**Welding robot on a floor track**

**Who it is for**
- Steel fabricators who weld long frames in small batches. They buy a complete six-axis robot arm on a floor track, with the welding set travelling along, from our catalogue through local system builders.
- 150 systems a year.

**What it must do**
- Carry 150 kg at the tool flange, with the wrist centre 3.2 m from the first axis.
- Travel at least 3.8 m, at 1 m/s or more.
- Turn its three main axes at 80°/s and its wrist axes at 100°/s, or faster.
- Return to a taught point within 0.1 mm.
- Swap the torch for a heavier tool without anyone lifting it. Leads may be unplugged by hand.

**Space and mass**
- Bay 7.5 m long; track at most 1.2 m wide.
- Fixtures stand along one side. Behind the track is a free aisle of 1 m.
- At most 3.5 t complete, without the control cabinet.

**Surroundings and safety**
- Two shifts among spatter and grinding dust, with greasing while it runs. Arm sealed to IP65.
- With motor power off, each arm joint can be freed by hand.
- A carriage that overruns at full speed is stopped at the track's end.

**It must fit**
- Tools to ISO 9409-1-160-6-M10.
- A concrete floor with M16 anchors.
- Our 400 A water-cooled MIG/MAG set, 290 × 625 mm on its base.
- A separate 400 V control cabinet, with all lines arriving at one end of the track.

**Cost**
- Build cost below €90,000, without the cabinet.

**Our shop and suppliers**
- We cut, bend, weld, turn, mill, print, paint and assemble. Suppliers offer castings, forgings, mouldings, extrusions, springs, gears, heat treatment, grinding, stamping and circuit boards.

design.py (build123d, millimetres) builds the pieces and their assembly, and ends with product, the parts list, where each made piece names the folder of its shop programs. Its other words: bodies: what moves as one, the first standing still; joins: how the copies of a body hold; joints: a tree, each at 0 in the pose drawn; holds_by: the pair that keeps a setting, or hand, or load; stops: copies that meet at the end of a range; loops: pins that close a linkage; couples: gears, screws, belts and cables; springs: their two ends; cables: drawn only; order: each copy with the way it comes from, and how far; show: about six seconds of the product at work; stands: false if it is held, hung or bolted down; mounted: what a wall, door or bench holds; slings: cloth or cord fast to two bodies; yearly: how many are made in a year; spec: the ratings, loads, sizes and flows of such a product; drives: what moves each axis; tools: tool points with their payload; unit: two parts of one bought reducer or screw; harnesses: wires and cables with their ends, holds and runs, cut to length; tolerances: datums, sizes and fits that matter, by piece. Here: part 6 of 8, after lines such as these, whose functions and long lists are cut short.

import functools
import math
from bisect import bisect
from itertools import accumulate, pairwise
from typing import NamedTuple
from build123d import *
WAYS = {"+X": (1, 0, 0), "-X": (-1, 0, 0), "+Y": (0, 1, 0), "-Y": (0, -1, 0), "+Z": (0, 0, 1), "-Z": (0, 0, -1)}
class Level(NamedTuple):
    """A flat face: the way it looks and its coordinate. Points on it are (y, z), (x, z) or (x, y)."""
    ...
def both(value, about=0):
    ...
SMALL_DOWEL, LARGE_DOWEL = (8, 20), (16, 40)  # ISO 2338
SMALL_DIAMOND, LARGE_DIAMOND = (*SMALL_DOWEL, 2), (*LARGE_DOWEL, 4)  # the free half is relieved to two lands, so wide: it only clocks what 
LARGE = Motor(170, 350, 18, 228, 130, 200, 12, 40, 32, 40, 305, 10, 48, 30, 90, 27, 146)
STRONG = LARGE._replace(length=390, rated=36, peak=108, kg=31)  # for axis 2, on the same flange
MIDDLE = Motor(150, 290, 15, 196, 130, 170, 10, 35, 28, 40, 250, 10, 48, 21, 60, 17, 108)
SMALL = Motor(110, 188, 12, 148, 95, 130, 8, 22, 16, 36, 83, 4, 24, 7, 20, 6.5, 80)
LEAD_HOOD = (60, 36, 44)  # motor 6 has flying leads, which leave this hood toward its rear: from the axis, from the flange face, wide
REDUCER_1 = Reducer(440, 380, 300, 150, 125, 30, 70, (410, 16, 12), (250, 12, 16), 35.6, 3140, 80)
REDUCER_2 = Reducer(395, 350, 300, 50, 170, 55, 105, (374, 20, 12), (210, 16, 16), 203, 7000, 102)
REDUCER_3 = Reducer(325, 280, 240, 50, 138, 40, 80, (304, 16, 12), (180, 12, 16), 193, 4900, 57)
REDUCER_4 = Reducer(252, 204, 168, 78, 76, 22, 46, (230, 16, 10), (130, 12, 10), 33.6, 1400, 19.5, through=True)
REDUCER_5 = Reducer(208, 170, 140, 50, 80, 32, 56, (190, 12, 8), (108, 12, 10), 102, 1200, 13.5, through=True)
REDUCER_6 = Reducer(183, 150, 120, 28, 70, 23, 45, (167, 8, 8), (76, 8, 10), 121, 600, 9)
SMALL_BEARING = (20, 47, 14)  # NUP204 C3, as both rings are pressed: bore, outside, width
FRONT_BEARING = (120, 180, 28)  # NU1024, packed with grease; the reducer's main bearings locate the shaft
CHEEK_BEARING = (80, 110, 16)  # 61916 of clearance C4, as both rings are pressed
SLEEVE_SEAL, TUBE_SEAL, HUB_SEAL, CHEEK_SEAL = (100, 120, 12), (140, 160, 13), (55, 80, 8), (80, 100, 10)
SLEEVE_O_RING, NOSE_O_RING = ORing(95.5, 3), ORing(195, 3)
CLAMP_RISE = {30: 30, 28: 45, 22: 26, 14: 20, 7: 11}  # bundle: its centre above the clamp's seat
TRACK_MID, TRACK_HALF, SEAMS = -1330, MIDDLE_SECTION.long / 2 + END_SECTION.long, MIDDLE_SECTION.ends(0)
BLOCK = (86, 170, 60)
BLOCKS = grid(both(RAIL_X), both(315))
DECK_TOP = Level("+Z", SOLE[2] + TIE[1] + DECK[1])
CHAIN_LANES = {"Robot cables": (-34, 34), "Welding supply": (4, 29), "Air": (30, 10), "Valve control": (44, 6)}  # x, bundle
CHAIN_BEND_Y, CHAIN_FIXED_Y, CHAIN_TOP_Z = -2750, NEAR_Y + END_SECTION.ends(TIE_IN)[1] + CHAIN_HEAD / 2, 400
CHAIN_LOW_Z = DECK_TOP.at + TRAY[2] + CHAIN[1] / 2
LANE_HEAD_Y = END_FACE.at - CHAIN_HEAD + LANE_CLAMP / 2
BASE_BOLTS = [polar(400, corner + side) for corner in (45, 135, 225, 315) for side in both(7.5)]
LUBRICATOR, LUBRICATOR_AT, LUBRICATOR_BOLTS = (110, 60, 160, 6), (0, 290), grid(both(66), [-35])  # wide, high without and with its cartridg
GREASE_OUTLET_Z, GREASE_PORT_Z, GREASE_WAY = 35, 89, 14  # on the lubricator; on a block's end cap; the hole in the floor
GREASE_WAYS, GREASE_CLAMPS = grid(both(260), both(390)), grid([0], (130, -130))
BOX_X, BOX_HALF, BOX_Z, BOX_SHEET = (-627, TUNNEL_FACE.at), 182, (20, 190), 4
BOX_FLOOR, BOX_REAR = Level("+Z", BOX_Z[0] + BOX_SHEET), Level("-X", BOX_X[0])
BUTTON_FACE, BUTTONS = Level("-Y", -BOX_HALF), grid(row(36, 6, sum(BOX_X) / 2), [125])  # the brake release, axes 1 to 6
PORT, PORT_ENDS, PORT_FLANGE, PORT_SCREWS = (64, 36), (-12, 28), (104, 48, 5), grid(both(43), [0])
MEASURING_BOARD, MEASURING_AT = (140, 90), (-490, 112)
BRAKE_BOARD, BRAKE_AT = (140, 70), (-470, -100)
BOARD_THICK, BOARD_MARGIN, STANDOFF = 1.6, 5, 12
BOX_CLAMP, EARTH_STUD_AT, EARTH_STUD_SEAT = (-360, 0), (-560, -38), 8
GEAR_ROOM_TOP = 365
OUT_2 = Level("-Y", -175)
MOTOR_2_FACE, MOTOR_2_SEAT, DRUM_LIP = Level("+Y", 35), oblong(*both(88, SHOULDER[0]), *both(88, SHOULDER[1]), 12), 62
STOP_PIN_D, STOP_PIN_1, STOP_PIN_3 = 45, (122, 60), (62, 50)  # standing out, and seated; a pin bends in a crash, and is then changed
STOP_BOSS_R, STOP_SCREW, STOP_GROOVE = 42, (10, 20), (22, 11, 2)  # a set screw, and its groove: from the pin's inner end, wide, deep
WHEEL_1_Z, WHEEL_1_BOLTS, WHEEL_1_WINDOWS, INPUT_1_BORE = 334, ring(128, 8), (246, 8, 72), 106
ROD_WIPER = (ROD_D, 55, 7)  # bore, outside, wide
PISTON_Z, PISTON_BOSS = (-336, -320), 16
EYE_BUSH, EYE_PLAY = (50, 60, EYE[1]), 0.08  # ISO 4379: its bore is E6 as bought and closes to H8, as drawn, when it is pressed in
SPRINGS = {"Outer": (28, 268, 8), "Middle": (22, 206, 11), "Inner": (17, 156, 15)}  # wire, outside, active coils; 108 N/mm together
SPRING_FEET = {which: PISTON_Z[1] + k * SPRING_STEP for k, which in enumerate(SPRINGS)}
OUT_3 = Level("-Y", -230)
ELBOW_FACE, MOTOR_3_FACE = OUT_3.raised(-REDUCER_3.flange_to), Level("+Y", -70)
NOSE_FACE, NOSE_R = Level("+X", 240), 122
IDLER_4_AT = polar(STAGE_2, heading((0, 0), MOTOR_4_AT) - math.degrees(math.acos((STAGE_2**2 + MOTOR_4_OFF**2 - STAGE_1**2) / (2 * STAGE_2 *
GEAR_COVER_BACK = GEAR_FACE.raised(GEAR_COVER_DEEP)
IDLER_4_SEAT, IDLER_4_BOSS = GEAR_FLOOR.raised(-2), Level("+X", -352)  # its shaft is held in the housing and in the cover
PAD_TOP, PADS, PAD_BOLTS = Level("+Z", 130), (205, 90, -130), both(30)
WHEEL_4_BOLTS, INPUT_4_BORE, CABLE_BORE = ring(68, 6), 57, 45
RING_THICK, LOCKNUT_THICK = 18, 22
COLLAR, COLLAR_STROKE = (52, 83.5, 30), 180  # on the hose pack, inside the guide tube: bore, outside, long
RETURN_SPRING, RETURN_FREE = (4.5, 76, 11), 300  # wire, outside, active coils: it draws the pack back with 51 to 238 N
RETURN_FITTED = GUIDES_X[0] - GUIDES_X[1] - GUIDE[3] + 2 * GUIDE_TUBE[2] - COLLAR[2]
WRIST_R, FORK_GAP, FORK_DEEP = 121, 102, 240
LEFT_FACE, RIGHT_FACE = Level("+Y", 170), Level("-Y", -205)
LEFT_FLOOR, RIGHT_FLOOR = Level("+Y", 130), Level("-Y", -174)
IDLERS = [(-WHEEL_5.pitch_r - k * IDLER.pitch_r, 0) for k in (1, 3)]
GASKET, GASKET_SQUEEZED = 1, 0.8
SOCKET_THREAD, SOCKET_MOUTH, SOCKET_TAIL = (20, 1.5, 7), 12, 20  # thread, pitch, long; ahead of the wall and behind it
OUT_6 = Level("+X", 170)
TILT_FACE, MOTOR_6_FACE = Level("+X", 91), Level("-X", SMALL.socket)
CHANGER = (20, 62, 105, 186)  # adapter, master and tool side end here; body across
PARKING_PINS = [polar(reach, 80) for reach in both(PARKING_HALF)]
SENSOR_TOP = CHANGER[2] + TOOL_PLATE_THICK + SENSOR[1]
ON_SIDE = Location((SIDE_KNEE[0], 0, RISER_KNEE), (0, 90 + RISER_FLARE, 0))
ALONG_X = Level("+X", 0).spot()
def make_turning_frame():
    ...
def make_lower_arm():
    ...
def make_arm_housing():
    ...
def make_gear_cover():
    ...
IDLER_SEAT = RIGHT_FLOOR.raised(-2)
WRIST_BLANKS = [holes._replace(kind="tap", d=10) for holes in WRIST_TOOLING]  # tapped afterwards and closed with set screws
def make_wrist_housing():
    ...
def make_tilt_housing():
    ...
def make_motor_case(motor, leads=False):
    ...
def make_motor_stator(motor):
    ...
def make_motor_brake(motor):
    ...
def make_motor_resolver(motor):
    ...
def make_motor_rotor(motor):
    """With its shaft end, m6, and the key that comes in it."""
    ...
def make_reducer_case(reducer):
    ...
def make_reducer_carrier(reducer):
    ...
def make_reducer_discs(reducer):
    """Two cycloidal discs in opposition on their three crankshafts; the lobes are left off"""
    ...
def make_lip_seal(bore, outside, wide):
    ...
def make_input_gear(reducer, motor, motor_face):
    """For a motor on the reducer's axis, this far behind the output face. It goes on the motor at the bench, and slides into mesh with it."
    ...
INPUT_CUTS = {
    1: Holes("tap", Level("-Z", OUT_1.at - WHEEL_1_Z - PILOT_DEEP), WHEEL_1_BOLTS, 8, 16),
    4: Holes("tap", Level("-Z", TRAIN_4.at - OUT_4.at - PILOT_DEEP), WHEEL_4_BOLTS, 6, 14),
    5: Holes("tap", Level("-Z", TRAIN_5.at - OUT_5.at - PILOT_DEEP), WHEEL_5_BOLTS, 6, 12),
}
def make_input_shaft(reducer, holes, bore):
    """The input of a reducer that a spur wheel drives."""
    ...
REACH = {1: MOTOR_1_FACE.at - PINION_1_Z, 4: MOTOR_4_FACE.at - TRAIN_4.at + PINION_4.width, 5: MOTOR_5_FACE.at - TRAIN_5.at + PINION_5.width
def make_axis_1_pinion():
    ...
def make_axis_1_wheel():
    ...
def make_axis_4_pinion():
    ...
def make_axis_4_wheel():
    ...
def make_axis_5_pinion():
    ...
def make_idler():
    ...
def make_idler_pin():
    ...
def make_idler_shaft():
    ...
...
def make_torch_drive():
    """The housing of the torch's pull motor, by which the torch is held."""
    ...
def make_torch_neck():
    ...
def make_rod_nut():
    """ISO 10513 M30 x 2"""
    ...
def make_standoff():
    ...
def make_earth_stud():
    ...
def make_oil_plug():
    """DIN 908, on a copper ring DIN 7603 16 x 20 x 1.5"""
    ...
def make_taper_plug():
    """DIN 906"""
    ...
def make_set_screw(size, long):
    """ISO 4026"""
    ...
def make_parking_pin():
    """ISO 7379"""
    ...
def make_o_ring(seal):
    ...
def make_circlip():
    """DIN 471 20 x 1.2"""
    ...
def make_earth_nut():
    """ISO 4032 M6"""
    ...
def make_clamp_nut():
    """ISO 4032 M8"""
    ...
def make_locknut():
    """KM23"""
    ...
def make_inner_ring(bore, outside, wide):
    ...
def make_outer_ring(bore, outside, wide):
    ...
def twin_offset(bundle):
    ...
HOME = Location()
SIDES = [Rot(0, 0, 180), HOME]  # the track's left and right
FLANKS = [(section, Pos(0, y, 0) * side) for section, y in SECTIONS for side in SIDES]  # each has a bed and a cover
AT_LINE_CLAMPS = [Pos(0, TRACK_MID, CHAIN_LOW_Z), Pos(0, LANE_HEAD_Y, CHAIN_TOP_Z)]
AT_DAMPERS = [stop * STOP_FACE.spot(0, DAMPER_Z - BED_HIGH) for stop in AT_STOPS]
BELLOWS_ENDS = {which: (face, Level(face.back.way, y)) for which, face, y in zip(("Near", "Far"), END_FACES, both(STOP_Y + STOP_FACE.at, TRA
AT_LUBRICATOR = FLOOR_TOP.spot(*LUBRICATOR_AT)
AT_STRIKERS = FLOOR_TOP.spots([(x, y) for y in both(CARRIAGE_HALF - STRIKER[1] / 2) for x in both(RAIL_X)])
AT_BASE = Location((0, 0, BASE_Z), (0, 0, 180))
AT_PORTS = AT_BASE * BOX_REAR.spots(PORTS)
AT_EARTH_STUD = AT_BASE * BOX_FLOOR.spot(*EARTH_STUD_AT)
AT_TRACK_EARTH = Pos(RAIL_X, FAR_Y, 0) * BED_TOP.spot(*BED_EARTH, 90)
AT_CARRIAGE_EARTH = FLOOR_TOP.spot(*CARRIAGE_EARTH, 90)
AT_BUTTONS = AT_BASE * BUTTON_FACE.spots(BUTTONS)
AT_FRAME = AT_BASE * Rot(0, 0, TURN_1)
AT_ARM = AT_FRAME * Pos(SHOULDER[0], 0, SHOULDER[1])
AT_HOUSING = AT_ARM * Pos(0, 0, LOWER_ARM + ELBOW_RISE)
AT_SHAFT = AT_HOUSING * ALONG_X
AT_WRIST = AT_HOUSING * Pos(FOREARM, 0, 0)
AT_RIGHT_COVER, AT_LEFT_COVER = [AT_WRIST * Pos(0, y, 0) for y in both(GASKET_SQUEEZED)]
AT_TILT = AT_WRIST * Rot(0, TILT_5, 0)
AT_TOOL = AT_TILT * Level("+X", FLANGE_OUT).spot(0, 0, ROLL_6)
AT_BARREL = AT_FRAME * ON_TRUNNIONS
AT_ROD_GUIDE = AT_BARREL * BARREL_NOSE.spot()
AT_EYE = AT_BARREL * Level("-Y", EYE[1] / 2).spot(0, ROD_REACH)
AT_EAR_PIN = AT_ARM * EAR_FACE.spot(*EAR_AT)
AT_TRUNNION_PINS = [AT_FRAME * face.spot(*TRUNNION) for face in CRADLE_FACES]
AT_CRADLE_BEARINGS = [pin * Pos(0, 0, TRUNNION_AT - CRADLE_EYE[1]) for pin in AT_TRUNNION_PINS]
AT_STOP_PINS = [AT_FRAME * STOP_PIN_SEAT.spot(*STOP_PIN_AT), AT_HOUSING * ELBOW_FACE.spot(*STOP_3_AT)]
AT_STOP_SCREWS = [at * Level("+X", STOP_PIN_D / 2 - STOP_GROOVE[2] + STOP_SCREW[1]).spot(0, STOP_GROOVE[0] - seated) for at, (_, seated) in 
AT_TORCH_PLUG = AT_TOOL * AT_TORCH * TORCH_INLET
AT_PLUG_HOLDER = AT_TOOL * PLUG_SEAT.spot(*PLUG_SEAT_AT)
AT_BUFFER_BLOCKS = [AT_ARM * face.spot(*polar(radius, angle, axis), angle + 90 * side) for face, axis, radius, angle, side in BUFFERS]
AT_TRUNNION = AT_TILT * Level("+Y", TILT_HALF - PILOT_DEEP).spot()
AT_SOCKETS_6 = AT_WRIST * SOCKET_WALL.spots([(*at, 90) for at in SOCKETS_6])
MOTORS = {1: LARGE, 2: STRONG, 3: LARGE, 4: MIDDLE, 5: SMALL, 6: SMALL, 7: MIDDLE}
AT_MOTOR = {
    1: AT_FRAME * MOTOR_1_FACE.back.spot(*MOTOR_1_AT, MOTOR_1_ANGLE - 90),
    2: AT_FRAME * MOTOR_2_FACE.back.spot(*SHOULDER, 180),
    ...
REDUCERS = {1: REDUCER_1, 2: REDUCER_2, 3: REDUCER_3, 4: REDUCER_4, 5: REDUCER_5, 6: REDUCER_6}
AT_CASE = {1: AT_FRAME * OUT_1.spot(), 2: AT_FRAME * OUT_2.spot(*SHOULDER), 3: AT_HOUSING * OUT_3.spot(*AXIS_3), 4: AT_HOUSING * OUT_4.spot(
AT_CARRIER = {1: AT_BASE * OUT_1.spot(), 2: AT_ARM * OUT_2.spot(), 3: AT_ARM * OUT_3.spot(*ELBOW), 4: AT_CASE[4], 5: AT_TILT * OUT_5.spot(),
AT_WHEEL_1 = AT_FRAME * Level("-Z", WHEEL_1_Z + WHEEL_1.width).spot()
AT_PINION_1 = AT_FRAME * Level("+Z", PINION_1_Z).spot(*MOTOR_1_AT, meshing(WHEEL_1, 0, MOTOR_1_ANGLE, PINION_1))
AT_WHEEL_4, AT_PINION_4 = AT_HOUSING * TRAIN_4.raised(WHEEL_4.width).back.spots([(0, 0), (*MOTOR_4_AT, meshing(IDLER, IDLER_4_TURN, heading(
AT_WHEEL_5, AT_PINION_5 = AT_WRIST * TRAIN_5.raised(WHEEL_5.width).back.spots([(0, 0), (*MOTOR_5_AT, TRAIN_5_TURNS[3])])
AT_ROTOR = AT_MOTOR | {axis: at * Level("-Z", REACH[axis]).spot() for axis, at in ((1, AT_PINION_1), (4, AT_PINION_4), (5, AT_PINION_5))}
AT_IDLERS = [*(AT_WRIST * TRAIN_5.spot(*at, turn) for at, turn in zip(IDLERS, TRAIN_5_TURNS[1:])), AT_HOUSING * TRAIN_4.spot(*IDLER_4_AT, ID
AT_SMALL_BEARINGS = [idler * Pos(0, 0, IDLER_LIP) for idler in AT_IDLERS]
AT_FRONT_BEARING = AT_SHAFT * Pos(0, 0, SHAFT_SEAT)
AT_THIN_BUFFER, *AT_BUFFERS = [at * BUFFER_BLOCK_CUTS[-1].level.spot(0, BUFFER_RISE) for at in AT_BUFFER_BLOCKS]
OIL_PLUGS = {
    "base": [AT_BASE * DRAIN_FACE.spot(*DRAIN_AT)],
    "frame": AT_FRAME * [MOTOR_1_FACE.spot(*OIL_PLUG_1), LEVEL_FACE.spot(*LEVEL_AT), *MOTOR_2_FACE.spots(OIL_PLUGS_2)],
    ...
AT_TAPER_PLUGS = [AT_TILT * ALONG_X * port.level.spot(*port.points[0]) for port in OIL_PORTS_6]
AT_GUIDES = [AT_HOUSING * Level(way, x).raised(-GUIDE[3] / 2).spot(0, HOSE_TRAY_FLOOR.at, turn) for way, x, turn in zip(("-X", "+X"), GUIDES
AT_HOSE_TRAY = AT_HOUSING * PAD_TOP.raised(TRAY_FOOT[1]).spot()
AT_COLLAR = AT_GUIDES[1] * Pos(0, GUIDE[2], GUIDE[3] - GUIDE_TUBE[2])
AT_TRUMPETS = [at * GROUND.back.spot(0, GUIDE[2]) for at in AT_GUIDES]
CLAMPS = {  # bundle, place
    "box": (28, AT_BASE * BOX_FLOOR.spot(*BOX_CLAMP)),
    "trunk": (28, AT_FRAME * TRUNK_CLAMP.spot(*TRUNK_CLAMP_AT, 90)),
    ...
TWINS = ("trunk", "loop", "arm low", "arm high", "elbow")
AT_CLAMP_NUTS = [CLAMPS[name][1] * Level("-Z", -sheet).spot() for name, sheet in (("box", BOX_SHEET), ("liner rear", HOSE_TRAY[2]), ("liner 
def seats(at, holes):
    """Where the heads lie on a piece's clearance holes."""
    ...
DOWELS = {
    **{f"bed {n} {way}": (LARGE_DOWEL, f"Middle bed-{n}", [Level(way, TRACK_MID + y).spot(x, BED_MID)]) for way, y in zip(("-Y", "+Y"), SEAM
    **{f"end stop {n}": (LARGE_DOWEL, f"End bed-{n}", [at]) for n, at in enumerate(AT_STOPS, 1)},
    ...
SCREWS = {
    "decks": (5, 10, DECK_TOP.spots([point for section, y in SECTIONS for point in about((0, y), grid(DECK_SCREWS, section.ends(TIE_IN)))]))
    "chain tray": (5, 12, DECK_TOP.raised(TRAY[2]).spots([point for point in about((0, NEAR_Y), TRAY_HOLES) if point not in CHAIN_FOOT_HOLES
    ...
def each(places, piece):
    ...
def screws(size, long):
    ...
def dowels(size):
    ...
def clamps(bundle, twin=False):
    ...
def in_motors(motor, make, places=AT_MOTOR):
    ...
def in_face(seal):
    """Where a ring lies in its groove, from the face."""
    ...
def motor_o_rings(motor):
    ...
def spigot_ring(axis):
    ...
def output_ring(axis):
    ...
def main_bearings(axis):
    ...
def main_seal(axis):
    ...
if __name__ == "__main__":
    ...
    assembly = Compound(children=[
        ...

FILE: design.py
        *each([AT_EARTH_STUD, AT_TRACK_EARTH, AT_CARRIAGE_EARTH], make_earth_stud()),  # Earth stud
        AT_EARTH_STUD * Level("-Z", -BOX_SHEET).spot() * make_earth_nut(),  # Earth nut-1
        *each(AT_BASE * BOX_FLOOR.spots(BOARD_SCREWS), make_standoff()),  # Standoff
        AT_BASE * BOX_FLOOR.raised(STANDOFF).spot(*MEASURING_AT) * make_measuring_board(),  # Measuring board-1
        AT_BASE * BOX_FLOOR.raised(STANDOFF).spot(*BRAKE_AT) * make_brake_board(),  # Brake board-1
        AT_FRAME * make_turning_frame(),  # Turning frame-1
        AT_FRAME * Pos(0, 0, GEAR_ROOM_TOP) * make_lip_seal(*SLEEVE_SEAL),  # Sleeve seal-1
        AT_STOP_PINS[0] * make_stop_pin(*STOP_PIN_1),  # Axis 1 stop pin-1
        *each(AT_STOP_SCREWS, make_set_screw(*STOP_SCREW)),  # Set screw
        AT_WHEEL_1 * make_axis_1_wheel(),  # Axis 1 wheel-1
        AT_PINION_1 * make_axis_1_pinion(),  # Axis 1 pinion-1
        AT_ARM * make_lower_arm(),  # Lower arm-1
        *each(AT_BUFFER_BLOCKS, make_buffer_block()),  # Buffer block
        AT_EAR_PIN * make_ear_pin(),  # Ear pin-1
        AT_EAR_PIN * EAR_PIN_END.spot() * make_ear_washer(),  # Ear washer-1
        *each(AT_TRUNNION_PINS, make_trunnion_pin()),  # Trunnion pin
        *each(AT_CRADLE_BEARINGS, make_cradle_inner_ring()),  # Cradle bearing inner ring
        *each(AT_CRADLE_BEARINGS, make_cradle_outer_ring()),  # Cradle bearing outer ring
        AT_BARREL * make_balancer_barrel(),  # Balancer barrel-1
        AT_BARREL * BARREL_REAR.spot() * make_balancer_cap(),  # Balancer cap-1
        AT_ROD_GUIDE * make_rod_guide(),  # Rod guide-1
        AT_ROD_GUIDE * Pos(0, 0, WIPER_SEAT) * make_lip_seal(*ROD_WIPER),  # Rod wiper-1
        AT_BARREL * make_piston_rod(),  # Piston rod-1
        AT_BARREL * make_piston(),  # Piston-1
        AT_BARREL * make_guide_ring(),  # Guide ring-1
        AT_BARREL * Level("-Z", PISTON_Z[0]).spot() * make_rod_nut(),  # Rod nut-1
        AT_BARREL * Pos(0, 0, SPRING_FEET["Outer"]) * make_spring(*SPRINGS["Outer"]),  # Outer spring-1
        AT_BARREL * Pos(0, 0, SPRING_FEET["Middle"]) * make_spring(*SPRINGS["Middle"]),  # Middle spring-1
        AT_BARREL * Pos(0, 0, SPRING_FEET["Inner"]) * make_spring(*SPRINGS["Inner"]),  # Inner spring-1
        AT_EYE * make_rod_eye(),  # Rod eye-1
        AT_EYE * make_bush(*EYE_BUSH),  # Eye bush-1
        AT_HOUSING * make_arm_housing(),  # Arm housing-1
        AT_STOP_PINS[1] * make_stop_pin(*STOP_PIN_3),  # Axis 3 stop pin-1
        AT_HOUSING * make_gear_cover(),  # Gear cover-1
        AT_HOUSING * GEAR_COVER_BACK.back.spot() * make_lip_seal(*HUB_SEAL),  # Hub seal-1
        AT_PINION_4 * make_axis_4_pinion(),  # Axis 4 pinion-1
        AT_HOUSING * IDLER_4_SEAT.spot(*IDLER_4_AT) * make_idler_shaft(),  # Idler shaft-1
        AT_WHEEL_4 * make_axis_4_wheel(),  # Axis 4 wheel-1
        AT_SHAFT * make_drive_flange(),  # Drive flange-1
        AT_SHAFT * make_cable_tube(),  # Cable tube-1
        AT_SHAFT * make_tube_shaft(),  # Tube shaft-1
        AT_SHAFT * make_arm_extender(),  # Arm extender-1
        AT_HOUSING * NOSE_FACE.spot() * in_face(NOSE_O_RING) * make_o_ring(NOSE_O_RING),  # Nose O-ring-1
        AT_HOUSING * NOSE_FACE.spot() * make_seal_ring(),  # Seal ring-1
        AT_HOUSING * NOSE_FACE.raised(RING_THICK).back.spot() * make_lip_seal(*TUBE_SEAL),  # Tube seal-1
        AT_FRONT_BEARING * make_inner_ring(*FRONT_BEARING),  # Front bearing inner ring-1
        AT_FRONT_BEARING * make_outer_ring(*FRONT_BEARING),  # Front bearing outer ring-1
        AT_FRONT_BEARING * Pos(0, 0, -LOCKNUT_THICK) * make_locknut(),  # Locknut-1
        *each(AT_SMALL_BEARINGS, make_inner_ring(*SMALL_BEARING)),  # Small bearing inner ring
        *each(AT_SMALL_BEARINGS, make_outer_ring(*SMALL_BEARING)),  # Small bearing outer ring
        AT_WRIST * make_wrist_housing(),  # Wrist housing-1
        AT_WRIST * Level("-Y", LEFT_FACE.at + GASKET).spot() * make_cable_cover_gasket(),  # Cable cover gasket-1

        AT_LEFT_COVER * make_wrist_cable_cover(),  # Wrist cable cover-1
        AT_WRIST * RIGHT_FACE.spot() * make_gear_cover_gasket(),  # Gear cover gasket-1
        AT_RIGHT_COVER * make_wrist_gear_cover(),  # Wrist gear cover-1
        *each([at * Pos(0, 0, -2) for holes in WRIST_BLANKS for at in seats(AT_WRIST, holes)], make_set_screw(10, 12)),  # Blanking screw
        AT_PINION_5 * make_axis_5_pinion(),  # Axis 5 pinion-1
        *each(AT_WRIST * IDLER_SEAT.spots(IDLERS), make_idler_pin()),  # Idler pin
        *each(AT_IDLERS, make_idler()),  # Idler
        *each([bearing * Pos(0, 0, SMALL_BEARING[2]) for bearing in AT_SMALL_BEARINGS], make_circlip()),  # Circlip
        AT_WHEEL_5 * make_axis_5_wheel(),  # Axis 5 wheel-1
        AT_WRIST * LEFT_FLOOR.back.spot() * make_inner_ring(*CHEEK_BEARING),  # Cheek bearing inner ring-1
        AT_WRIST * LEFT_FLOOR.back.spot() * make_outer_ring(*CHEEK_BEARING),  # Cheek bearing outer ring-1
        AT_WRIST * Level("+Y", FORK_GAP + 1).spot() * make_lip_seal(*CHEEK_SEAL),  # Cheek seal-1
        AT_TILT * make_tilt_housing(),  # Tilt housing-1
        AT_TRUNNION * make_tilt_trunnion(),  # Tilt trunnion-1
        AT_TILT * ALONG_X * make_motor_plate(),  # Motor plate-1
        AT_TOOL * make_tool_flange(),  # Tool flange-1
        *in_motors(LARGE, make_motor_case),  # Large motor case
        *in_motors(LARGE, make_motor_stator),  # Large motor stator
        *in_motors(LARGE, make_motor_rotor, AT_ROTOR),  # Large motor rotor
        *in_motors(LARGE, make_motor_brake),  # Large motor brake
        *in_motors(LARGE, make_motor_resolver),  # Large motor resolver
        *motor_o_rings(LARGE),  # Large motor O-ring
        *in_motors(STRONG, make_motor_case),  # Strong motor case
        *in_motors(STRONG, make_motor_stator),  # Strong motor stator
        *in_motors(STRONG, make_motor_rotor, AT_ROTOR),  # Strong motor rotor
        *in_motors(STRONG, make_motor_brake),  # Strong motor brake
        *in_motors(STRONG, make_motor_resolver),  # Strong motor resolver
        *motor_o_rings(STRONG),  # Strong motor O-ring
        *in_motors(MIDDLE, make_motor_case),  # Middle motor case
        *in_motors(MIDDLE, make_motor_stator),  # Middle motor stator
        *in_motors(MIDDLE, make_motor_rotor, AT_ROTOR),  # Middle motor rotor
        *in_motors(MIDDLE, make_motor_brake),  # Middle motor brake
        *in_motors(MIDDLE, make_motor_resolver),  # Middle motor resolver
        *motor_o_rings(MIDDLE),  # Middle motor O-ring
        AT_MOTOR[5] * make_motor_case(SMALL),  # Small motor case-1
        AT_MOTOR[6] * make_motor_case(SMALL, leads=True),  # Small motor case with leads-1
        AT_SOCKETS_6[0] * make_lead_socket(17),  # Power lead socket-1
        AT_SOCKETS_6[1] * make_lead_socket(12),  # Signal lead socket-1
        *each(AT_SOCKETS_6, make_socket_nut()),  # Socket nut
        AT_WRIST * make_socket_bracket(),  # Socket bracket-1
        *in_motors(SMALL, make_motor_stator),  # Small motor stator
        *in_motors(SMALL, make_motor_rotor, AT_ROTOR),  # Small motor rotor
        *in_motors(SMALL, make_motor_brake),  # Small motor brake
        *in_motors(SMALL, make_motor_resolver),  # Small motor resolver
        *motor_o_rings(SMALL),  # Small motor O-ring
        AT_CASE[1] * make_reducer_case(REDUCER_1),  # Reducer 1 case-1
        AT_CARRIER[1] * make_reducer_carrier(REDUCER_1),  # Reducer 1 carrier-1
        AT_CARRIER[1] * make_reducer_discs(REDUCER_1),  # Reducer 1 discs-1
        AT_CASE[1] * make_input_shaft(REDUCER_1, INPUT_CUTS[1], INPUT_1_BORE),  # Reducer 1 input-1
        *main_bearings(1),  # Reducer 1 bearing
        main_seal(1),  # Reducer 1 seal-1
        spigot_ring(1),  # Reducer 1 spigot O-ring-1
        output_ring(1),  # Reducer 1 output O-ring-1
        AT_CASE[2] * make_reducer_case(REDUCER_2),  # Reducer 2 case-1
        AT_CARRIER[2] * make_reducer_carrier(REDUCER_2),  # Reducer 2 carrier-1
        AT_CARRIER[2] * make_reducer_discs(REDUCER_2),  # Reducer 2 discs-1
        AT_MOTOR[2] * make_input_gear(REDUCER_2, STRONG, MOTOR_2_FACE.at - OUT_2.at),  # Reducer 2 input-1
        *main_bearings(2),  # Reducer 2 bearing
        main_seal(2),  # Reducer 2 seal-1
        spigot_ring(2),  # Reducer 2 spigot O-ring-1
        output_ring(2),  # Reducer 2 output O-ring-1
        AT_CASE[3] * make_reducer_case(REDUCER_3),  # Reducer 3 case-1
        AT_CARRIER[3] * make_reducer_carrier(REDUCER_3),  # Reducer 3 carrier-1
        AT_CARRIER[3] * make_reducer_discs(REDUCER_3),  # Reducer 3 discs-1
        AT_MOTOR[3] * make_input_gear(REDUCER_3, LARGE, MOTOR_3_FACE.at - OUT_3.at),  # Reducer 3 input-1
        *main_bearings(3),  # Reducer 3 bearing
        main_seal(3),  # Reducer 3 seal-1
        spigot_ring(3),  # Reducer 3 spigot O-ring-1
        output_ring(3),  # Reducer 3 output O-ring-1
        AT_CASE[4] * make_reducer_case(REDUCER_4),  # Reducer 4 case-1
        AT_CARRIER[4] * make_reducer_carrier(REDUCER_4),  # Reducer 4 carrier-1
        AT_CARRIER[4] * make_reducer_discs(REDUCER_4),  # Reducer 4 discs-1
        AT_CASE[4] * make_input_shaft(REDUCER_4, INPUT_CUTS[4], INPUT_4_BORE),  # Reducer 4 input-1
        *main_bearings(4),  # Reducer 4 bearing
        main_seal(4),  # Reducer 4 seal-1
        spigot_ring(4),  # Reducer 4 spigot O-ring-1
        output_ring(4),  # Reducer 4 output O-ring-1
        AT_CASE[5] * make_reducer_case(REDUCER_5),  # Reducer 5 case-1
        AT_CARRIER[5] * make_reducer_carrier(REDUCER_5),  # Reducer 5 carrier-1
        AT_CARRIER[5] * make_reducer_discs(REDUCER_5),  # Reducer 5 discs-1
        AT_CASE[5] * make_input_shaft(REDUCER_5, INPUT_CUTS[5], 0),  # Reducer 5 input-1
        *main_bearings(5),  # Reducer 5 bearing
        main_seal(5),  # Reducer 5 seal-1
        spigot_ring(5),  # Reducer 5 spigot O-ring-1
        output_ring(5),  # Reducer 5 output O-ring-1
        AT_CASE[6] * make_reducer_case(REDUCER_6),  # Reducer 6 case-1
        AT_CARRIER[6] * make_reducer_carrier(REDUCER_6),  # Reducer 6 carrier-1
        AT_CARRIER[6] * make_reducer_discs(REDUCER_6),  # Reducer 6 discs-1
        AT_MOTOR[6] * make_input_gear(REDUCER_6, SMALL, OUT_6.at - MOTOR_6_FACE.at),  # Reducer 6 input-1
        *main_bearings(6),  # Reducer 6 bearing
        main_seal(6),  # Reducer 6 seal-1
        spigot_ring(6),  # Reducer 6 spigot O-ring-1
        output_ring(6),  # Reducer 6 output O-ring-1
        AT_HOUSING * PAD_TOP.spot(PADS[0], 0) * make_loop_bar(),  # Loop bar-1
        *each([AT_HOUSING * PAD_TOP.spot(x, 0, 90) for x in PADS[1:]], make_tray_foot()),  # Tray foot
        AT_HOSE_TRAY * make_hose_tray(),  # Hose tray-1
        *each(AT_GUIDES, make_hose_guide()),  # Hose guide
        AT_COLLAR * make_guide_tube(),  # Guide tube-1
        AT_COLLAR * make_hose_collar(),  # Hose collar-1
        AT_COLLAR * Pos(0, 0, COLLAR[2]) * make_spring(*RETURN_SPRING, RETURN_FITTED),  # Return spring-1
        *each(AT_TRUMPETS, make_hose_trumpet()),  # Hose trumpet
        AT_TOOL * make_changer_adapter(),  # Changer adapter-1
        AT_TOOL * make_changer_master(),  # Changer master-1
        AT_TOOL * make_changer_module(),  # Changer module-1
        AT_TOOL * make_changer_tool_side(),  # Changer tool side-1
        AT_TOOL * Pos(0, 0, CHANGER[2]) * make_tool_plate(),  # Tool plate-1
        *each(AT_TOOL * Level("-Z", CHANGER[2]).spots(PARKING_PINS), make_parking_pin()),  # Parking pin
        AT_TOOL * TOOL_PLATE_TOP.spot() * make_collision_mount(),  # Collision mount-1
        AT_TOOL * Pos(0, 0, SENSOR_TOP) * make_torch_bracket(),  # Torch bracket-1
        AT_TOOL * make_torch_drive(),  # Torch drive-1
        AT_TOOL * make_torch_body(),  # Torch body-1
        AT_TOOL * make_torch_neck(),  # Torch neck-1
        AT_TORCH_PLUG * make_torch_plug(),  # Torch plug-1
        AT_PLUG_HOLDER * make_plug_holder(),  # Plug holder-1
        *each(sum(OIL_PLUGS.values(), []), make_oil_plug()),  # Oil plug
        *each(AT_TAPER_PLUGS, make_taper_plug()),  # Taper plug
        *dowels(SMALL_DOWEL),  # Dowel
        *dowels(LARGE_DOWEL),  # Large dowel
        *dowels(SMALL_DIAMOND),  # Diamond pin
        *dowels(LARGE_DIAMOND),  # Large diamond pin
        *each(AT_CLAMP_NUTS, make_clamp_nut()),  # Clamp nut
        *clamps(30),  # Cable clamp 30
        *clamps(28),  # Cable clamp 28
        *clamps(22),  # Cable clamp 22
        *clamps(14),  # Cable clamp 14
        *clamps(7),  # Cable clamp 7
        *clamps(28, twin=True),  # Twin clamp 28
        *clamps(22, twin=True),  # Twin clamp 22
        *screws(3, 6),  # Screw M3x6
        *screws(4, 10),  # Screw M4x10
        *screws(5, 10),  # Screw M5x10
        *screws(5, 12),  # Screw M5x12
        *screws(5, 16),  # Screw M5x16
        *screws(5, 20),  # Screw M5x20
        *screws(5, 25),  # Screw M5x25
        *screws(5, 30),  # Screw M5x30
        *screws(5, 50),  # Screw M5x50
        *screws(6, 12),  # Screw M6x12
        *screws(6, 16),  # Screw M6x16
        *screws(6, 20),  # Screw M6x20
        *screws(6, 25),  # Screw M6x25
        *screws(6, 30),  # Screw M6x30
        *screws(6, 40),  # Screw M6x40
        *screws(6, 50),  # Screw M6x50
        *screws(8, 16),  # Screw M8x16
        *screws(8, 20),  # Screw M8x20
        *screws(8, 25),  # Screw M8x25
        *screws(8, 30),  # Screw M8x30
        *screws(8, 35),  # Screw M8x35
        *screws(8, 40),  # Screw M8x40
        *screws(8, 70),  # Screw M8x70
        *screws(10, 25),  # Screw M10x25
        *screws(10, 30),  # Screw M10x30
        *screws(10, 35),  # Screw M10x35
        *screws(10, 40),  # Screw M10x40
        *screws(10, 60),  # Screw M10x60
        *screws(10, 70),  # Screw M10x70
        *screws(10, 80),  # Screw M10x80
        *screws(12, 25),  # Screw M12x25
        *screws(12, 35),  # Screw M12x35
        *screws(12, 40),  # Screw M12x40
        *screws(12, 60),  # Screw M12x60
        *screws(12, 70),  # Screw M12x70
        *screws(12, 80),  # Screw M12x80
        *screws(12, 160),  # Screw M12x160
        *screws(16, 35),  # Screw M16x35
        *screws(16, 45),  # Screw M16x45
        *screws(16, 60),  # Screw M16x60
    ])


# ======== The order of assembly, and which body each copy goes to

BODIES = {}


def point(at, *local):
    return [round(value, 3) for value in (at * Pos(*local or (0, 0, 0))).position]


def way(at, name="+Z"):
    return [round(value, 6) for value in (at * Pos(WAYS[name])).position - at.position]


def moves(at, *steps):
    """A path out of a place: straight moves, each a way and a length."""
    return {"path": [[round(long * value, 3) for value in way(at, name)] for name, long in steps]}


def named(piece, *numbers):
    return [f"{piece}-{n}" for n in numbers or (1,)]


def every(piece, count):
    return named(piece, *range(1, count + 1))


def put(body, copies, at=HOME, side="+Z", travel=300, **others):
    copies = named(copies) if isinstance(copies, str) else copies
    for name, members in {body: copies, **others}.items():
        BODIES.setdefault(name.replace("_", " "), []).extend(members)
    return {"put": sum(others.values(), copies), "from": way(at, side), "travel": travel}


def screw_on(body, what, travel=0):
    size, long, places = SCREWS[what]
    first = 1 + sum(len(row[2]) for row in list(SCREWS.values())[:list(SCREWS).index(what)] if row[:2] == (size, long))
    return put(body, named(f"Screw M{size}x{long}", *range(first, first + len(places))), places[0], travel=travel or long + 2)


def dowel_copies(what):
    size, _, places = DOWELS[what]
    first = 1 + sum(len(row[2]) for row in list(DOWELS.values())[:list(DOWELS).index(what)] if row[0] == size)
    return named(DOWEL_NAMES[size], *range(first, first + len(places)))


def dowel(body, what):
    return put(body, dowel_copies(what), DOWELS[what][2][0], travel=30)


def singly(step):
    return [{**step, "put": [copy]} for copy in step["put"]]


def group(name, steps, at=HOME, side="+Z", travel=400, path=(), **words):
    return [{"group": name, "steps": steps}, {"put": ["@" + name], **(moves(at, *path) if path else {"from": way(at, side), "travel": travel}), **words}]


def motor_part(axis, part):
    motor = MOTORS[axis]
    if (axis, part) == (6, "case"):
        return "Small motor case with leads-1"
    return f"{MOTOR_NAMES[motor]} motor {part}-{sum(MOTORS[k] == motor for k in range(1, axis + 1))}"


def put_motor(body, axis):
    fixed = [motor_part(axis, part) for part in ("case", "stator", "brake", "resolver", "O-ring")]
    return put(body, fixed, AT_MOTOR[axis], "-Z", **{f"rotor_{axis}": [motor_part(axis, "rotor")]})


def geared_motor(body, axis):
    gear = f"Axis {axis} pinion" if axis in REACH else f"Reducer {axis} input"
    return [*group(f"motor {axis}", [put_motor(body, axis), put(f"rotor {axis}", gear, AT_MOTOR[axis])], AT_MOTOR[axis], "-Z"), screw_on(body, f"motor {axis}")]


def put_reducer(axis, case, carrier):
    name = f"Reducer {axis} "
    moving = {carrier: named(name + "carrier") + named(name + "discs") + named(name + "output O-ring")} | ({f"wheel {axis}": named(name + "input")} if axis in INPUT_CUTS else {})
    fixed = named(name + "case") + named(name + "bearing", 1, 2) + named(name + "seal") + named(name + "spigot O-ring")
    return put(case, fixed, AT_CASE[axis], "-Z" if REDUCERS[axis].through else "+Z", **moving)


def put_bearing(name, n, inner, outer, at, side="+Z"):
    return put(inner, named(name + " bearing inner ring", n), at, side, 150, **{outer: named(name + " bearing outer ring", n)})


def clamp_copy(name):
    pieces = [f"{'Twin' if other in TWINS else 'Cable'} clamp {size}" for other, (size, _) in CLAMPS.items()][:list(CLAMPS).index(name) + 1]
    return f"{pieces[-1]}-{pieces.count(pieces[-1])}"


def put_clamp(body, name, travel=100):
    return put(body, [clamp_copy(name)], CLAMPS[name][1], travel=travel)


def put_plugs(body, where):
    first = 1 + sum(len(places) for places in list(OIL_PLUGS.values())[:list(OIL_PLUGS).index(where)])
    return [put(body, named("Oil plug", n), at, travel=20) for n, at in enumerate(OIL_PLUGS[where], first)]


def put_idler(n, body):
    at = AT_IDLERS[n - 1]
    return [*group(f"idler {n}", [put(f"idler {n}", named("Idler", n)), put_bearing("Small", n, body, f"idler {n}", at)], at), put(body, named("Circlip", n), at, travel=30)]


def put_stop_pin(n, body, axis):
    return [put(body, f"Axis {axis} stop pin", AT_STOP_PINS[n - 1]), put(body, named("Set screw", n), AT_STOP_SCREWS[n - 1], travel=40)]


MOTOR_NAMES = {LARGE: "Large", STRONG: "Strong", MIDDLE: "Middle", SMALL: "Small"}
DOWEL_NAMES = {SMALL_DOWEL: "Dowel", LARGE_DOWEL: "Large dowel", SMALL_DIAMOND: "Diamond pin", LARGE_DIAMOND: "Large diamond pin"}
STATIONS = [section.bays + 1 for section, _ in FLANKS]
BELLOWS, STRIKER_PADS = every("Near bellows", 2) + every("Far bellows", 2), every("Striker pad", len(AT_STRIKERS))
BEDS, COVERS, STRINGERS = (every("End " + piece, 4) + every("Middle " + piece, 2) for piece in ("bed", "rail cover", "stringer"))
CROSS_TIES, COVER_RIBS, SOLE_PLATES = every("Cross tie", sum(STATIONS[::2])), every("Cover rib", sum(STATIONS)), every("Sole plate", sum(STATIONS))
TRACK_STEPS = [
    put("track", BEDS[4:]),  # each section is welded and machined on its own before it is laid
    *[dowel("track", what) for what in DOWELS if what.startswith("bed")],
    put("track", BEDS[:2], side="-Y"), put("track", BEDS[2:4], side="+Y"),
    put("track", CROSS_TIES),
    put("track", COVER_RIBS),
    put("track", STRINGERS),
    put("track", named("Splice plate", 1, 2), side="-X"), screw_on("track", "splices 0"),
    put("track", named("Splice plate", 3, 4), side="+X"), screw_on("track", "splices 1"),
    put("track", SOLE_PLATES, side="-Z", travel=10), put("track", every("Levelling screw", len(SOLE_PLATES)), travel=40),  # the track is levelled, anchored and grouted
    put("track", named("End deck", 1, 2) + named("Middle deck")), screw_on("track", "decks"),
    put("track", "Chain tray"), screw_on("track", "chain tray"),
    put("track", named("Rail", 1, 3)), put("track", named("Rail", 2, 4)), screw_on("track", "rails"),
    put("track", "Rack"), screw_on("track", "rack"),
    put("track", named("Limit cam", 1, 2)), screw_on("track", "limit cams"),
    put("track", named("Earth stud", 2)),
    put("carriage", named("Rail block", 1, 2, 3, 4), side="+Y", travel=2000),
    *group("carriage", [
        put("carriage", "Carriage floor"),
        put("carriage", ["Riser front-1", "Riser back-1"]),
        put("carriage", named("Riser side", 1, 2), travel=500),
        put("carriage", "Riser top"),
        put("carriage", STRIKER_PADS, travel=100),
        *[put("carriage", named("Grommet", n), side * ON_SIDE, travel=40) for n, side in enumerate(SIDES, 1)],
        put("carriage", "Limit switch") | moves(HOME, ("+Z", 150), ("-X", 100), ("+Y", 600)),
        put("carriage", named("Earth stud", 3)) | moves(HOME, ("+Z", 150), ("+Y", 950)),
        put_clamp("carriage", "grease rear"), put_clamp("carriage", "grease front"),
        *group("track drive", [
            put("carriage", "Gearbox case", rotor_7=named("Gearbox input"), track_pinion=named("Gearbox output")),
            put_motor("carriage", 7), screw_on("carriage", "motor 7"),
            put("track pinion", "Track pinion", side="-Z"), screw_on("track pinion", "track pinion"),
        ], path=[("+Z", 90), ("+X", 54), ("+Z", 74), ("+Y", 600)]),
        screw_on("carriage", "gearbox"),
        put("carriage", "Felt pinion axle", side="-Z", travel=60, felt_pinion=named("Felt pinion")),
        put("carriage", "Lubricator") | moves(HOME, ("+Z", 100), ("+Y", 400)), screw_on("carriage", "lubricator") | moves(HOME, ("+Z", 100), ("+Y", 400)),
    ], path=[("+Z", 3), ("+X", 8), ("+Y", 1100), ("+Z", 400)]),  # it is lowered beyond the rack's end, and its pinions go into mesh from the side
    screw_on("carriage", "floor", 100),
    *[dowel("track", f"end stop {n}") for n in (1, 2, 3, 4)],
    put("track", every("End stop", 4)), screw_on("track", "end stops"),
    put("track", COVERS[::2], side="-X"),
    put("track", COVERS[1::2], side="+X"),
    put("track", every("Joint strap", 2 * len(SEAMS))), screw_on("track", "rail cover 0"), screw_on("track", "rail cover 1"),
    *[put("track", [bellows, f"Bellows frame-{2 * n}"], carriage=named("Bellows frame", 2 * n - 1), travel=200) for n, bellows in enumerate(BELLOWS, 1)],
    *[screw_on(body, f"{which} bellows on {body}") | moves(HOME, (face.way, 14), ("+Z", 200), (face.way, 200))
      for which, faces in BELLOWS_ENDS.items() for body, face in zip(("carriage", "track"), faces)],  # the pleats are pushed back for the driver
    *[put("track", named("Track buffer", n) + named("Track buffer plunger", n), at, travel=30) for n, at in enumerate(AT_DAMPERS, 1)],
    put("carriage", named("Deck wiper", 1), side="-Y"), put("carriage", named("Bumper bar", 1), side="-Y"), screw_on("carriage", "bumper 0"),
    put("carriage", named("Deck wiper", 2), side="+Y"), put("carriage", named("Bumper bar", 2), side="+Y"), screw_on("carriage", "bumper 1"),
    put("carriage", named("Energy chain") + named("Chain head"), track=named("Chain foot", 1, 2)) | moves(HOME, ("+Z", 40), ("-Y", 40), ("+Z", 300)),
    screw_on("track", "chain foot"), screw_on("carriage", "chain head"),
    put("track", "Line clamp"),
    *[step | moves(HOME, ("+Z", 150), ("-X", 700)) for step in (put("track", named("Line clamp cap", 1)), screw_on("track", "line clamp 0"), put("track", named("Middle duct", 1)))],
    put("carriage", named("Line clamp cap", 2), travel=60), screw_on("carriage", "line clamp 1"),
    put("track", named("Middle duct", 2), side="+Y", travel=3200), put("track", "End duct", side="+Y", travel=2400), screw_on("track", "ducts"),
    put("carriage", "Service cover", side="+Y"), screw_on("carriage", "service cover"),
    dowel("carriage", "adapter"), put("carriage", "Adapter plate"), screw_on("carriage", "adapter"), dowel("carriage", "base"), dowel("carriage", "base clocking"),
]
SHOULDER_STEPS = [
    *group("foot", [
        put("frame", "Turning frame"),
        put("frame", "Sleeve seal", side="-Z"),
        *put_stop_pin(1, "frame", 1),
        put_clamp("frame", "trunk"), put_clamp("frame", "loop"), *put_plugs("frame", "frame"),
        *group("reducer 1", [put_reducer(1, "frame", "carriage"), put("wheel 1", "Axis 1 wheel"), screw_on("wheel 1", "wheel 1")], side="-Z"),
        screw_on("frame", "case 1"),
        dowel("carriage", "output 1"), put("carriage", "Base", side="-Z"), screw_on("carriage", "output 1"), *put_plugs("carriage", "base"),
        *group("cable sleeve", [put("carriage", "Cable sleeve"), put("carriage", "Sleeve O-ring")], side="-Z", travel=450), screw_on("carriage", "cable sleeve"),
    ]),
    *singly(put("carriage", every("Base bolt", len(BASE_BOLTS)), travel=80)),
    put_reducer(2, "frame", "lower arm"), screw_on("frame", "case 2"),
    *geared_motor("frame", 2),
    *group("lower arm", [
        put("lower arm", "Lower arm"), dowel("lower arm", "output 2"), dowel("lower arm", "output 3"),
        put("lower arm", "Ear pin", AT_EAR_PIN), screw_on("lower arm", "ear pin foot"),
        dowel("lower arm", "buffer blocks"), put("lower arm", named("Buffer block", 1, 2, 3, 4), AT_ARM, "+Y"), screw_on("lower arm", "buffer blocks"),
        put("lower arm", "Thin buffer", AT_THIN_BUFFER, travel=30), *[put("lower arm", named("Buffer", n), at, travel=30) for n, at in enumerate(AT_BUFFERS, 1)],
        *[put_clamp("lower arm", name) | moves(CLAMPS[name][1], ("+Z", 40), ("+Y", 13), ("+Z", 160)) for name in ("arm low", "arm high")],
        *put_plugs("lower arm", "hubs"),
    ], AT_ARM, "-Y"),
    screw_on("lower arm", "output 2"),
    *group("balancer", [
        put("barrel", "Balancer barrel"),
        *group("rod guide", [put("barrel", "Rod guide"), put("barrel", "Rod wiper", AT_BARREL)], AT_BARREL), screw_on("barrel", "rod guide"),
        put("barrel", [f"{which} spring-1" for which in SPRINGS], AT_BARREL, "-Z", 700),
        *group("piston", [put("rod", "Piston rod"), put("rod", "Piston", AT_BARREL, "-Z"), put("rod", "Rod nut", AT_BARREL, "-Z"), put("rod", "Guide ring", AT_BARREL, "-Z", 30)],
               AT_BARREL, "-Z", 900),  # under a press
        *group("rod eye", [put("rod", "Rod eye"), put("rod", "Eye bush", AT_EYE)], AT_BARREL),
        put("barrel", "Balancer cap", AT_BARREL, "-Z"), screw_on("barrel", "balancer cap"), *put_plugs("barrel", "balancer"),
        *[put_bearing("Cradle", n, "frame", "barrel", at) for n, at in enumerate(AT_CRADLE_BEARINGS, 1)],
    ], AT_FRAME, "-Y", 500, turn={"at": point(AT_EAR_PIN), "axis": way(AT_FRAME, "+Y"), "angle": 35}),  # its eye goes on the ear pin, and it swings down into the cradle
    *[step for n, at in enumerate(AT_TRUNNION_PINS, 1) for step in (put("frame", named("Trunnion pin", n), at, travel=110), screw_on("frame", f"trunnion pin {n}"))],
    *geared_motor("frame", 1),
    put("lower arm", "Ear washer", AT_EAR_PIN), screw_on("lower arm", "ear pin"),
]
UPPER_ARM_STEPS = [
    *group("upper arm", [
        put("housing", "Arm housing"),
        *put_stop_pin(2, "housing", 3),
        put_reducer(3, "housing", "lower arm"), screw_on("housing", "case 3"),
        put("housing", "Nose O-ring", AT_SHAFT),
        *group("tube shaft", [
            put("forearm", "Tube shaft"),
            *group("seal ring", [put("housing", "Seal ring"), put("housing", "Tube seal", AT_SHAFT)], AT_SHAFT, "-Z", 600),
            {**put_bearing("Front", 1, "forearm", "housing", AT_SHAFT, "-Z"), "travel": 600},
            put("forearm", "Locknut", AT_SHAFT, "-Z", 600),
        ], AT_SHAFT, travel=600),
        screw_on("housing", "bearing ring"),
        dowel("forearm", "drive flange"),
        *group("drive flange", [put("forearm", "Drive flange"), put("forearm", "Cable tube", AT_SHAFT, "-Z"), dowel("forearm", "output 4")], AT_SHAFT, "-Z"),  # on flange sealant
        screw_on("forearm", "drive flange"),
        put_reducer(4, "housing", "forearm"), screw_on("housing", "case 4"), screw_on("forearm", "output 4"),
        put("wheel 4", "Axis 4 wheel", AT_SHAFT, "-Z"), screw_on("wheel 4", "wheel 4"),
        *geared_motor("housing", 4),
        put("housing", "Idler shaft", AT_SHAFT, "-Z"), *put_idler(3, "housing"),
        dowel("housing", "gear cover"), dowel("housing", "gear cover clocking"),
        put("housing", "Gear cover", AT_SHAFT, "-Z"), screw_on("housing", "gear cover"),  # metal to metal, on flange sealant
        put("housing", "Hub seal", AT_SHAFT, "-Z"),
        *put_plugs("housing", "housing"), put_clamp("housing", "gear case"),
        *geared_motor("housing", 3),
    ], AT_HOUSING, "+Y"),
    screw_on("lower arm", "output 3"),
    dowel("forearm", "extender"), put("forearm", "Arm extender", AT_SHAFT), *singly(screw_on("forearm", "extender")), dowel("forearm", "wrist"),
    put("housing", "Loop bar"), screw_on("housing", "loop bar"), put_clamp("housing", "elbow"), put_clamp("housing", "bar"),
]
WRIST_STEPS = [
    *group("wrist", [
        put("forearm", "Wrist housing"),
        put("forearm", every("Blanking screw", 4), AT_WRIST, "+Y"), put("forearm", every("Blanking screw", 10)[4:], AT_WRIST, "+X", 60),
        put("forearm", named("Idler pin", 1, 2), AT_WRIST, "-Y"),
        put("forearm", "Cheek seal", AT_WRIST, "+Y"),
        put_clamp("forearm", "cheek"),
        put("forearm", "Socket bracket", AT_WRIST, "+Y"), screw_on("forearm", "socket bracket"),
        put("tilt", "Tilt housing", AT_TOOL, travel=400),
        *group("trunnion", [put("tilt", "Tilt trunnion"), put_bearing("Cheek", 1, "tilt", "forearm", AT_TRUNNION, "-Z")], AT_TRUNNION),  # a sleeve presses on the outer ring
        screw_on("tilt", "trunnion"),
        dowel("tilt", "output 5"), put_reducer(5, "forearm", "tilt"), screw_on("forearm", "case 5"), screw_on("tilt", "output 5"),
        # the leads of motor 6 go in ahead of it, and are drawn out through the trunnion as it follows
        *group("motor plate", [put("tilt", "Motor plate"), *[put("tilt", named("Taper plug", n), at, travel=20) for n, at in enumerate(AT_TAPER_PLUGS, 1)], *geared_motor("tilt", 6)], AT_TOOL),
        put("forearm", ["Power lead socket-1", "Signal lead socket-1"], AT_WRIST, "+X", 20), put("forearm", every("Socket nut", 2), AT_WRIST, "-X", 20),
        put_reducer(6, "tilt", "flange"), screw_on("tilt", "case 6"),
        *group("tool flange", [put("flange", "Tool flange"), dowel("flange", "output 6")], AT_TOOL), screw_on("flange", "output 6"),
        *geared_motor("forearm", 5),
        put("wheel 5", "Axis 5 wheel", AT_WRIST, "-Y"), screw_on("wheel 5", "wheel 5"),
        *put_idler(1, "forearm"), *put_idler(2, "forearm"),
        put("forearm", "Gear cover gasket", AT_WRIST, "-Y"), put("forearm", "Wrist gear cover", AT_WRIST, "-Y"), screw_on("forearm", "right cover"), *put_plugs("forearm", "wrist"),
    ], AT_SHAFT),
    *singly(screw_on("forearm", "wrist")),
    put("forearm", "Cable cover gasket", AT_WRIST, "+Y"), put("forearm", "Wrist cable cover", AT_WRIST, "+Y"), screw_on("forearm", "left cover"),
]
BOX_STEPS = [
    *group("box", [
        put("carriage", "Connector box"), put("carriage", "Box side", AT_BASE, "+Y"), put("carriage", "Button panel", AT_BASE, "-Y"), put("carriage", "Button guard", AT_BASE, "-Y"),
        put("carriage", "Box rim"),
        put_clamp("carriage", "box", 60), put("carriage", "Earth stud"), put("carriage", ["Clamp nut-1", "Earth nut-1"], side="-Z"),
    ], AT_BASE, "-X"),
    screw_on("carriage", "box"),
    put("carriage", named("Panel socket", 1, 2), AT_BASE, "-X"), screw_on("carriage", "sockets"),
    put("carriage", every("Standoff", len(BOARD_SCREWS))),
    put("carriage", named("Measuring board") + named("Brake board")), screw_on("carriage", "boards"),
    *[put("carriage", named("Release button", n), at, travel=50, **{f"button {n}": named("Release button cap", n)}) for n, at in enumerate(AT_BUTTONS, 1)],
    put("carriage", every("Button nut", len(BUTTONS)), AT_BUTTONS[0], "-Z", 35),
]
WELDING_STEPS = [
    put("carriage", "Box grommet", AT_BASE, "-X", 10),
    put("carriage", "Sleeve cap", travel=20),
    put("carriage", "Box gasket", travel=60), put("carriage", "Box lid", travel=60), screw_on("carriage", "lid"),
    put("housing", named("Tray foot", 1, 2)),
    *group("hose tray", [
        put("housing", named("Hose guide", 2)),
        put("housing", "Guide tube", AT_SHAFT),
        put("hose collar", "Hose collar", AT_SHAFT), put("housing", "Return spring", AT_SHAFT),
        put("housing", named("Hose guide", 1), AT_SHAFT),
        *[put("housing", named("Hose trumpet", n), at, travel=40) for n, at in enumerate(AT_TRUMPETS, 1)],
        put("housing", "Hose tray", side="-Z"), screw_on("housing", "hose guides"),
        put_clamp("housing", "liner rear"), put_clamp("housing", "liner front"), put("housing", named("Clamp nut", 2, 3), AT_HOUSING, "-Y", 15),
        put_clamp("housing", "tray"), put("housing", named("Clamp nut", 4), AT_HOUSING, "+Y", 15),
    ]),
    screw_on("housing", "hose tray"),

    put("flange", "Changer adapter", AT_TOOL), put("flange", ["Changer master-1", "Changer module-1"], AT_TOOL), screw_on("flange", "changer"),
    put("flange", "Plug holder", AT_PLUG_HOLDER, travel=60), screw_on("flange", "plug holder"),
    put("flange", "Changer tool side", AT_TOOL),
    put("flange", "Tool plate", AT_TOOL), screw_on("flange", "tool plate"), put("flange", named("Parking pin", 1, 2), AT_TOOL, "-Z", 20),
    put("flange", "Collision mount", AT_TOOL), screw_on("flange", "collision mount"),
    put("flange", "Torch bracket", AT_TOOL), screw_on("flange", "torch bracket"),
    put("flange", ["Torch drive-1", "Torch body-1", "Torch neck-1"], AT_TOOL), screw_on("flange", "torch"), put("flange", "Torch plug", AT_TORCH_PLUG, travel=30),
    *group("shelf", [
        put("carriage", "Shelf deck"),
        put("carriage", named("Shelf beam", 1, 2), side="-Z"), put("carriage", "Mast beam", side="-Z"),
        put("carriage", named("Shelf arm", 1, 2), side="-X"),
        put("carriage", named("Shelf rib", 1, 2, 3), side="-Y"), put("carriage", named("Shelf rib", 4, 5, 6), side="+Y"),
    ], side="+X"),
    screw_on("carriage", "shelf 0"), screw_on("carriage", "shelf 1"), dowel("carriage", "shelf 0"), dowel("carriage", "shelf 1"),  # a reamer is run through arm and riser together
    put_clamp("carriage", "shelf"),
    put("carriage", "Stand post"), screw_on("carriage", "stand post"),
    put("carriage", "Stand bar", side="-Y"), screw_on("carriage", "stand bar"),
    put("carriage", "Tool fork"), screw_on("carriage", "fork"),
    put("carriage", named("Horn seat", 1, 2), side="+Y", travel=50), screw_on("carriage", "horn seats"),
    put("carriage", "Gauge pin", travel=30),
    put("carriage", ["Valve box-1", "Air regulator-1"], side="-Y"), screw_on("carriage", "valve box"),
    *group("mast", [
        put("carriage", "Mast"),
        put("carriage", "Mast foot", side="-Z"), screw_on("carriage", "mast"),
        put("carriage", "Jib", side="-X"),
        put("carriage", "Jib gusset", side="-Y"), screw_on("carriage", "gusset"),
        put("carriage", "Cord reel", side="-Z"),
    ]),
    screw_on("carriage", "mast foot"),
    put("carriage", ["Cooler-1", "Cooler tank-1", "Cooler cap-1", "Power source-1", "Control panel-1", "Socket panel-1"], travel=900), screw_on("carriage", "welder"),
    put("carriage", "Wire feeder", side="-X", travel=100), screw_on("carriage", "feeder"),
    put("wire buffer", "Wire buffer", side="+Y"), put("wire buffer", "Buffer coupling", side="-X", travel=30),
]


# ======== Wiring
# Supply rails, all from the controller's cabinet, where each has its fuse or breaker, and through the energy chain:
#   400 V three-phase from seven drive units: 15.6 A for motor 2, 13 A for each of motors 1 and 3, 9 A for motor 4 and the track, 4.5 A for motors 5 and 6;
#   the stop circuit cuts them in the cabinet, and all their cores are insulated for 90 C
#   24 V, 4.5 A for the brakes: by the brake board, from the controller's RELEASE output or a button on the box's side; the track's brake has an output of its own
#   24 V, 0.3 A for the measuring board, which feeds and reads resolvers and thermistors 1 to 6; the track's, and its limit switch, go to the cabinet, where the switch cuts the track motor's power
#   24 V, 0.5 A for the valve box, which works the tool changer's lock and reads its sensor
#   400 V, 22 A mains for the power source; welding current, gas, water, air and the torch's signals go up the arm in a hose pack of their own

PHASES = {LARGE: ("4 mm2", 13), STRONG: ("4 mm2", 15.6), MIDDLE: ("2.5 mm2", 9), SMALL: ("0.75 mm2", 4.5)}
RESOLVER_COLOURS = ("white", "brown", "green", "yellow", "grey", "pink", "blue", "red")
SMALL_PLUGS, LEAD_SOCKETS = ("M17 7", "M12 8"), ("Power lead socket-1", "Signal lead socket-1")


def clamped(name, second=False):
    bundle, at = CLAMPS[name]
    return {"by": clamp_copy(name), "at": point(at, 0, twin_offset(bundle) * second, CLAMP_RISE[bundle]), "along": way(at, "+X")}


def breakout(at, along, *local):
    return {"at": point(at, *local), "along": [round(value, 6) for value in ((at * Pos(WAYS.get(along, along))).position - at.position).normalized()]}


def led(at, *points):
    return [point(at, *local) for local in points]


def motor_plugs(axis):
    """A 630 V power plug for phases, earth and brake, and a signal plug whose shell takes the feedback cable's screen."""
    motor, at = MOTORS[axis], AT_MOTOR[axis]
    kinds = SMALL_PLUGS if motor == SMALL else ("M23 8", "M23 12")
    sockets = [(motor_part(axis, "case"), at * Level("+X", motor.size / 2 + motor.socket_high).spot(y, -motor.socket)) for y in both(motor.socket_pitch / 2)]
    if axis == 6:
        sockets = [(copy, wall * Pos(0, 0, SOCKET_MOUTH)) for copy, wall in zip(LEAD_SOCKETS, AT_SOCKETS_6)]
    return {f"{end}{axis}": {"on": copy, "by": kind, "at": point(mouth), "out": way(mouth), "keyed": "each lead reaches its own motor only"} for end, kind, (copy, mouth) in zip("mf", kinds, sockets)}


def flying_lead(n, start, end):
    """The two ends of one of the leads that motor 6 comes with."""
    at = AT_MOTOR[6] * Level("-Z", -LEAD_HOOD[1]).spot(LEAD_HOOD[0] - 3.5, both(8)[n])
    return {start: {"on": motor_part(6, "case"), "by": "lead", "at": point(at), "out": way(at), "row": way(at, "+Y"), "pitch": 1},
            end: {"on": "Socket bracket-1", "drawn": LEAD_SOCKETS[n], "by": SMALL_PLUGS[n], "at": point(AT_SOCKETS_6[n], 0, 0, -SOCKET_TAIL), "out": way(AT_SOCKETS_6[n], "-Z")}}


def motor_tails(axis, power, feedback):
    return [{"via": [f"motor {axis}", power, f"m{axis}"], "cover": "braid"}, [f"motor {axis}", feedback, f"f{axis}"]]


def bulkhead(n, pins, amps):
    return {"on": "Connector box-1", "drawn": f"Panel socket-{n}", "by": f"heavy-duty {pins}", "at": point(AT_PORTS[n - 1], 0, 0, PORT_ENDS[0]), "out": way(AT_PORTS[n - 1], "-Z"), "amps": amps}


def hood(n, pins, amps):
    return {"on": f"Panel socket-{n}", "by": f"heavy-duty {pins}", "at": point(AT_PORTS[n - 1], 0, 0, PORT_ENDS[1]), "out": way(AT_PORTS[n - 1]), "row": [0, 1, 0],
            "exit": [0, 0, -1], "amps": amps, "keyed": "coding pins", "fitted_in_place": True, "after": f"Panel socket-{n}"}


def earth_lug(n, at):
    return {"on": f"Earth stud-{n}", "by": "ring M6", "at": point(at, 0, 0, EARTH_STUD_SEAT), "out": way(at, "+X"), "row": way(at)}


def motor_wires(axis):
    size, amps = PHASES[MOTORS[axis]]
    phases = [[f"{phase}{axis}", f"power.{4 * axis - 4 + pin}", f"m{axis}.{pin}", f"{size} flex 600 V black", amps] for pin, phase in enumerate("UVW", 1)]
    return [*phases, ["PE", f"power.{4 * axis}", f"m{axis}.4", f"{size} flex 600 V green-yellow"],
            [f"BRAKE{axis}", f"brakes.{axis}", f"m{axis}.5", "0.5 mm2 flex 600 V red", 0.9], ["GND", f"brakes.{axis + 8}", f"m{axis}.6", "0.5 mm2 flex 600 V blue", 0.9]]


def resolver_cable(axis, start, first):
    cores = [[net, str(first + k), str(1 + k), colour, 0.05] for k, (net, colour) in enumerate(zip(resolver_nets(axis), RESOLVER_COLOURS))]
    return {"kind": "8x0.14 screened robot cable", "d": 5.4, "from": start, "to": f"f{axis}", "cores": cores}


def moulded(copy, at):
    return {"on": copy, "by": "mould", "at": point(at), "out": way(at)}


def fitting(copy, at):
    return {"on": copy, "by": "fitting", "at": point(at), "out": way(at)}


def through_chain(name, ends, runs, cables):
    """Lines that come from the hall at the track's far end, along the duct and through one lane of the energy chain."""
    (x, bundle), hall = CHAIN_LANES[name], TRACK_MID + TRACK_HALF + 30
    long = round(TRACK_MID + LANE_HEAD_Y - 2 * CHAIN_BEND_Y + math.pi * (CHAIN_TOP_Z - CHAIN_LOW_Z) / 2)
    lying = DECK_TOP.at + bundle / 2 + 1
    return {"name": name, "after": "Line clamp-1", "ends": {"hall": {"by": "open", "at": [x, hall, lying], "out": [0, -1, 0]}, **ends},
            "holds": {end: {"by": f"Line clamp cap-{n}", "at": point(at, x, 0, 0), "along": [0, -1, 0], "after": f"Line clamp cap-{n}"} for n, (end, at) in enumerate(zip(("foot", "head"), AT_LINE_CLAMPS), 1)},
            "runs": [{"via": ["hall", round(hall - TRACK_MID) + 1, [x, TRACK_MID + 500, lying], "foot"], "in": "End duct-1"},
                     {"via": ["foot", long, "head"], "chain": True, "in": "Energy chain-1"}, *runs],
            "cables": [{"from": "hall", **cable} for cable in cables]}


def grease_outlet(side, along):
    return fitting("Lubricator-1", AT_LUBRICATOR * Level(side, 0).raised(LUBRICATOR[0] / 2).spot(along, GREASE_OUTLET_Z)) | {"after": "@carriage"}


def grease_port(n):
    """The side port in a block's outer end cap."""
    x, y = GREASE_WAYS[n - 1]
    return fitting(f"Rail block-{n}", Level("-X" if x > 0 else "+X", BLOCKS[n - 1][0]).raised(BLOCK[0] / 2 - 1).spot(y, GREASE_PORT_Z))
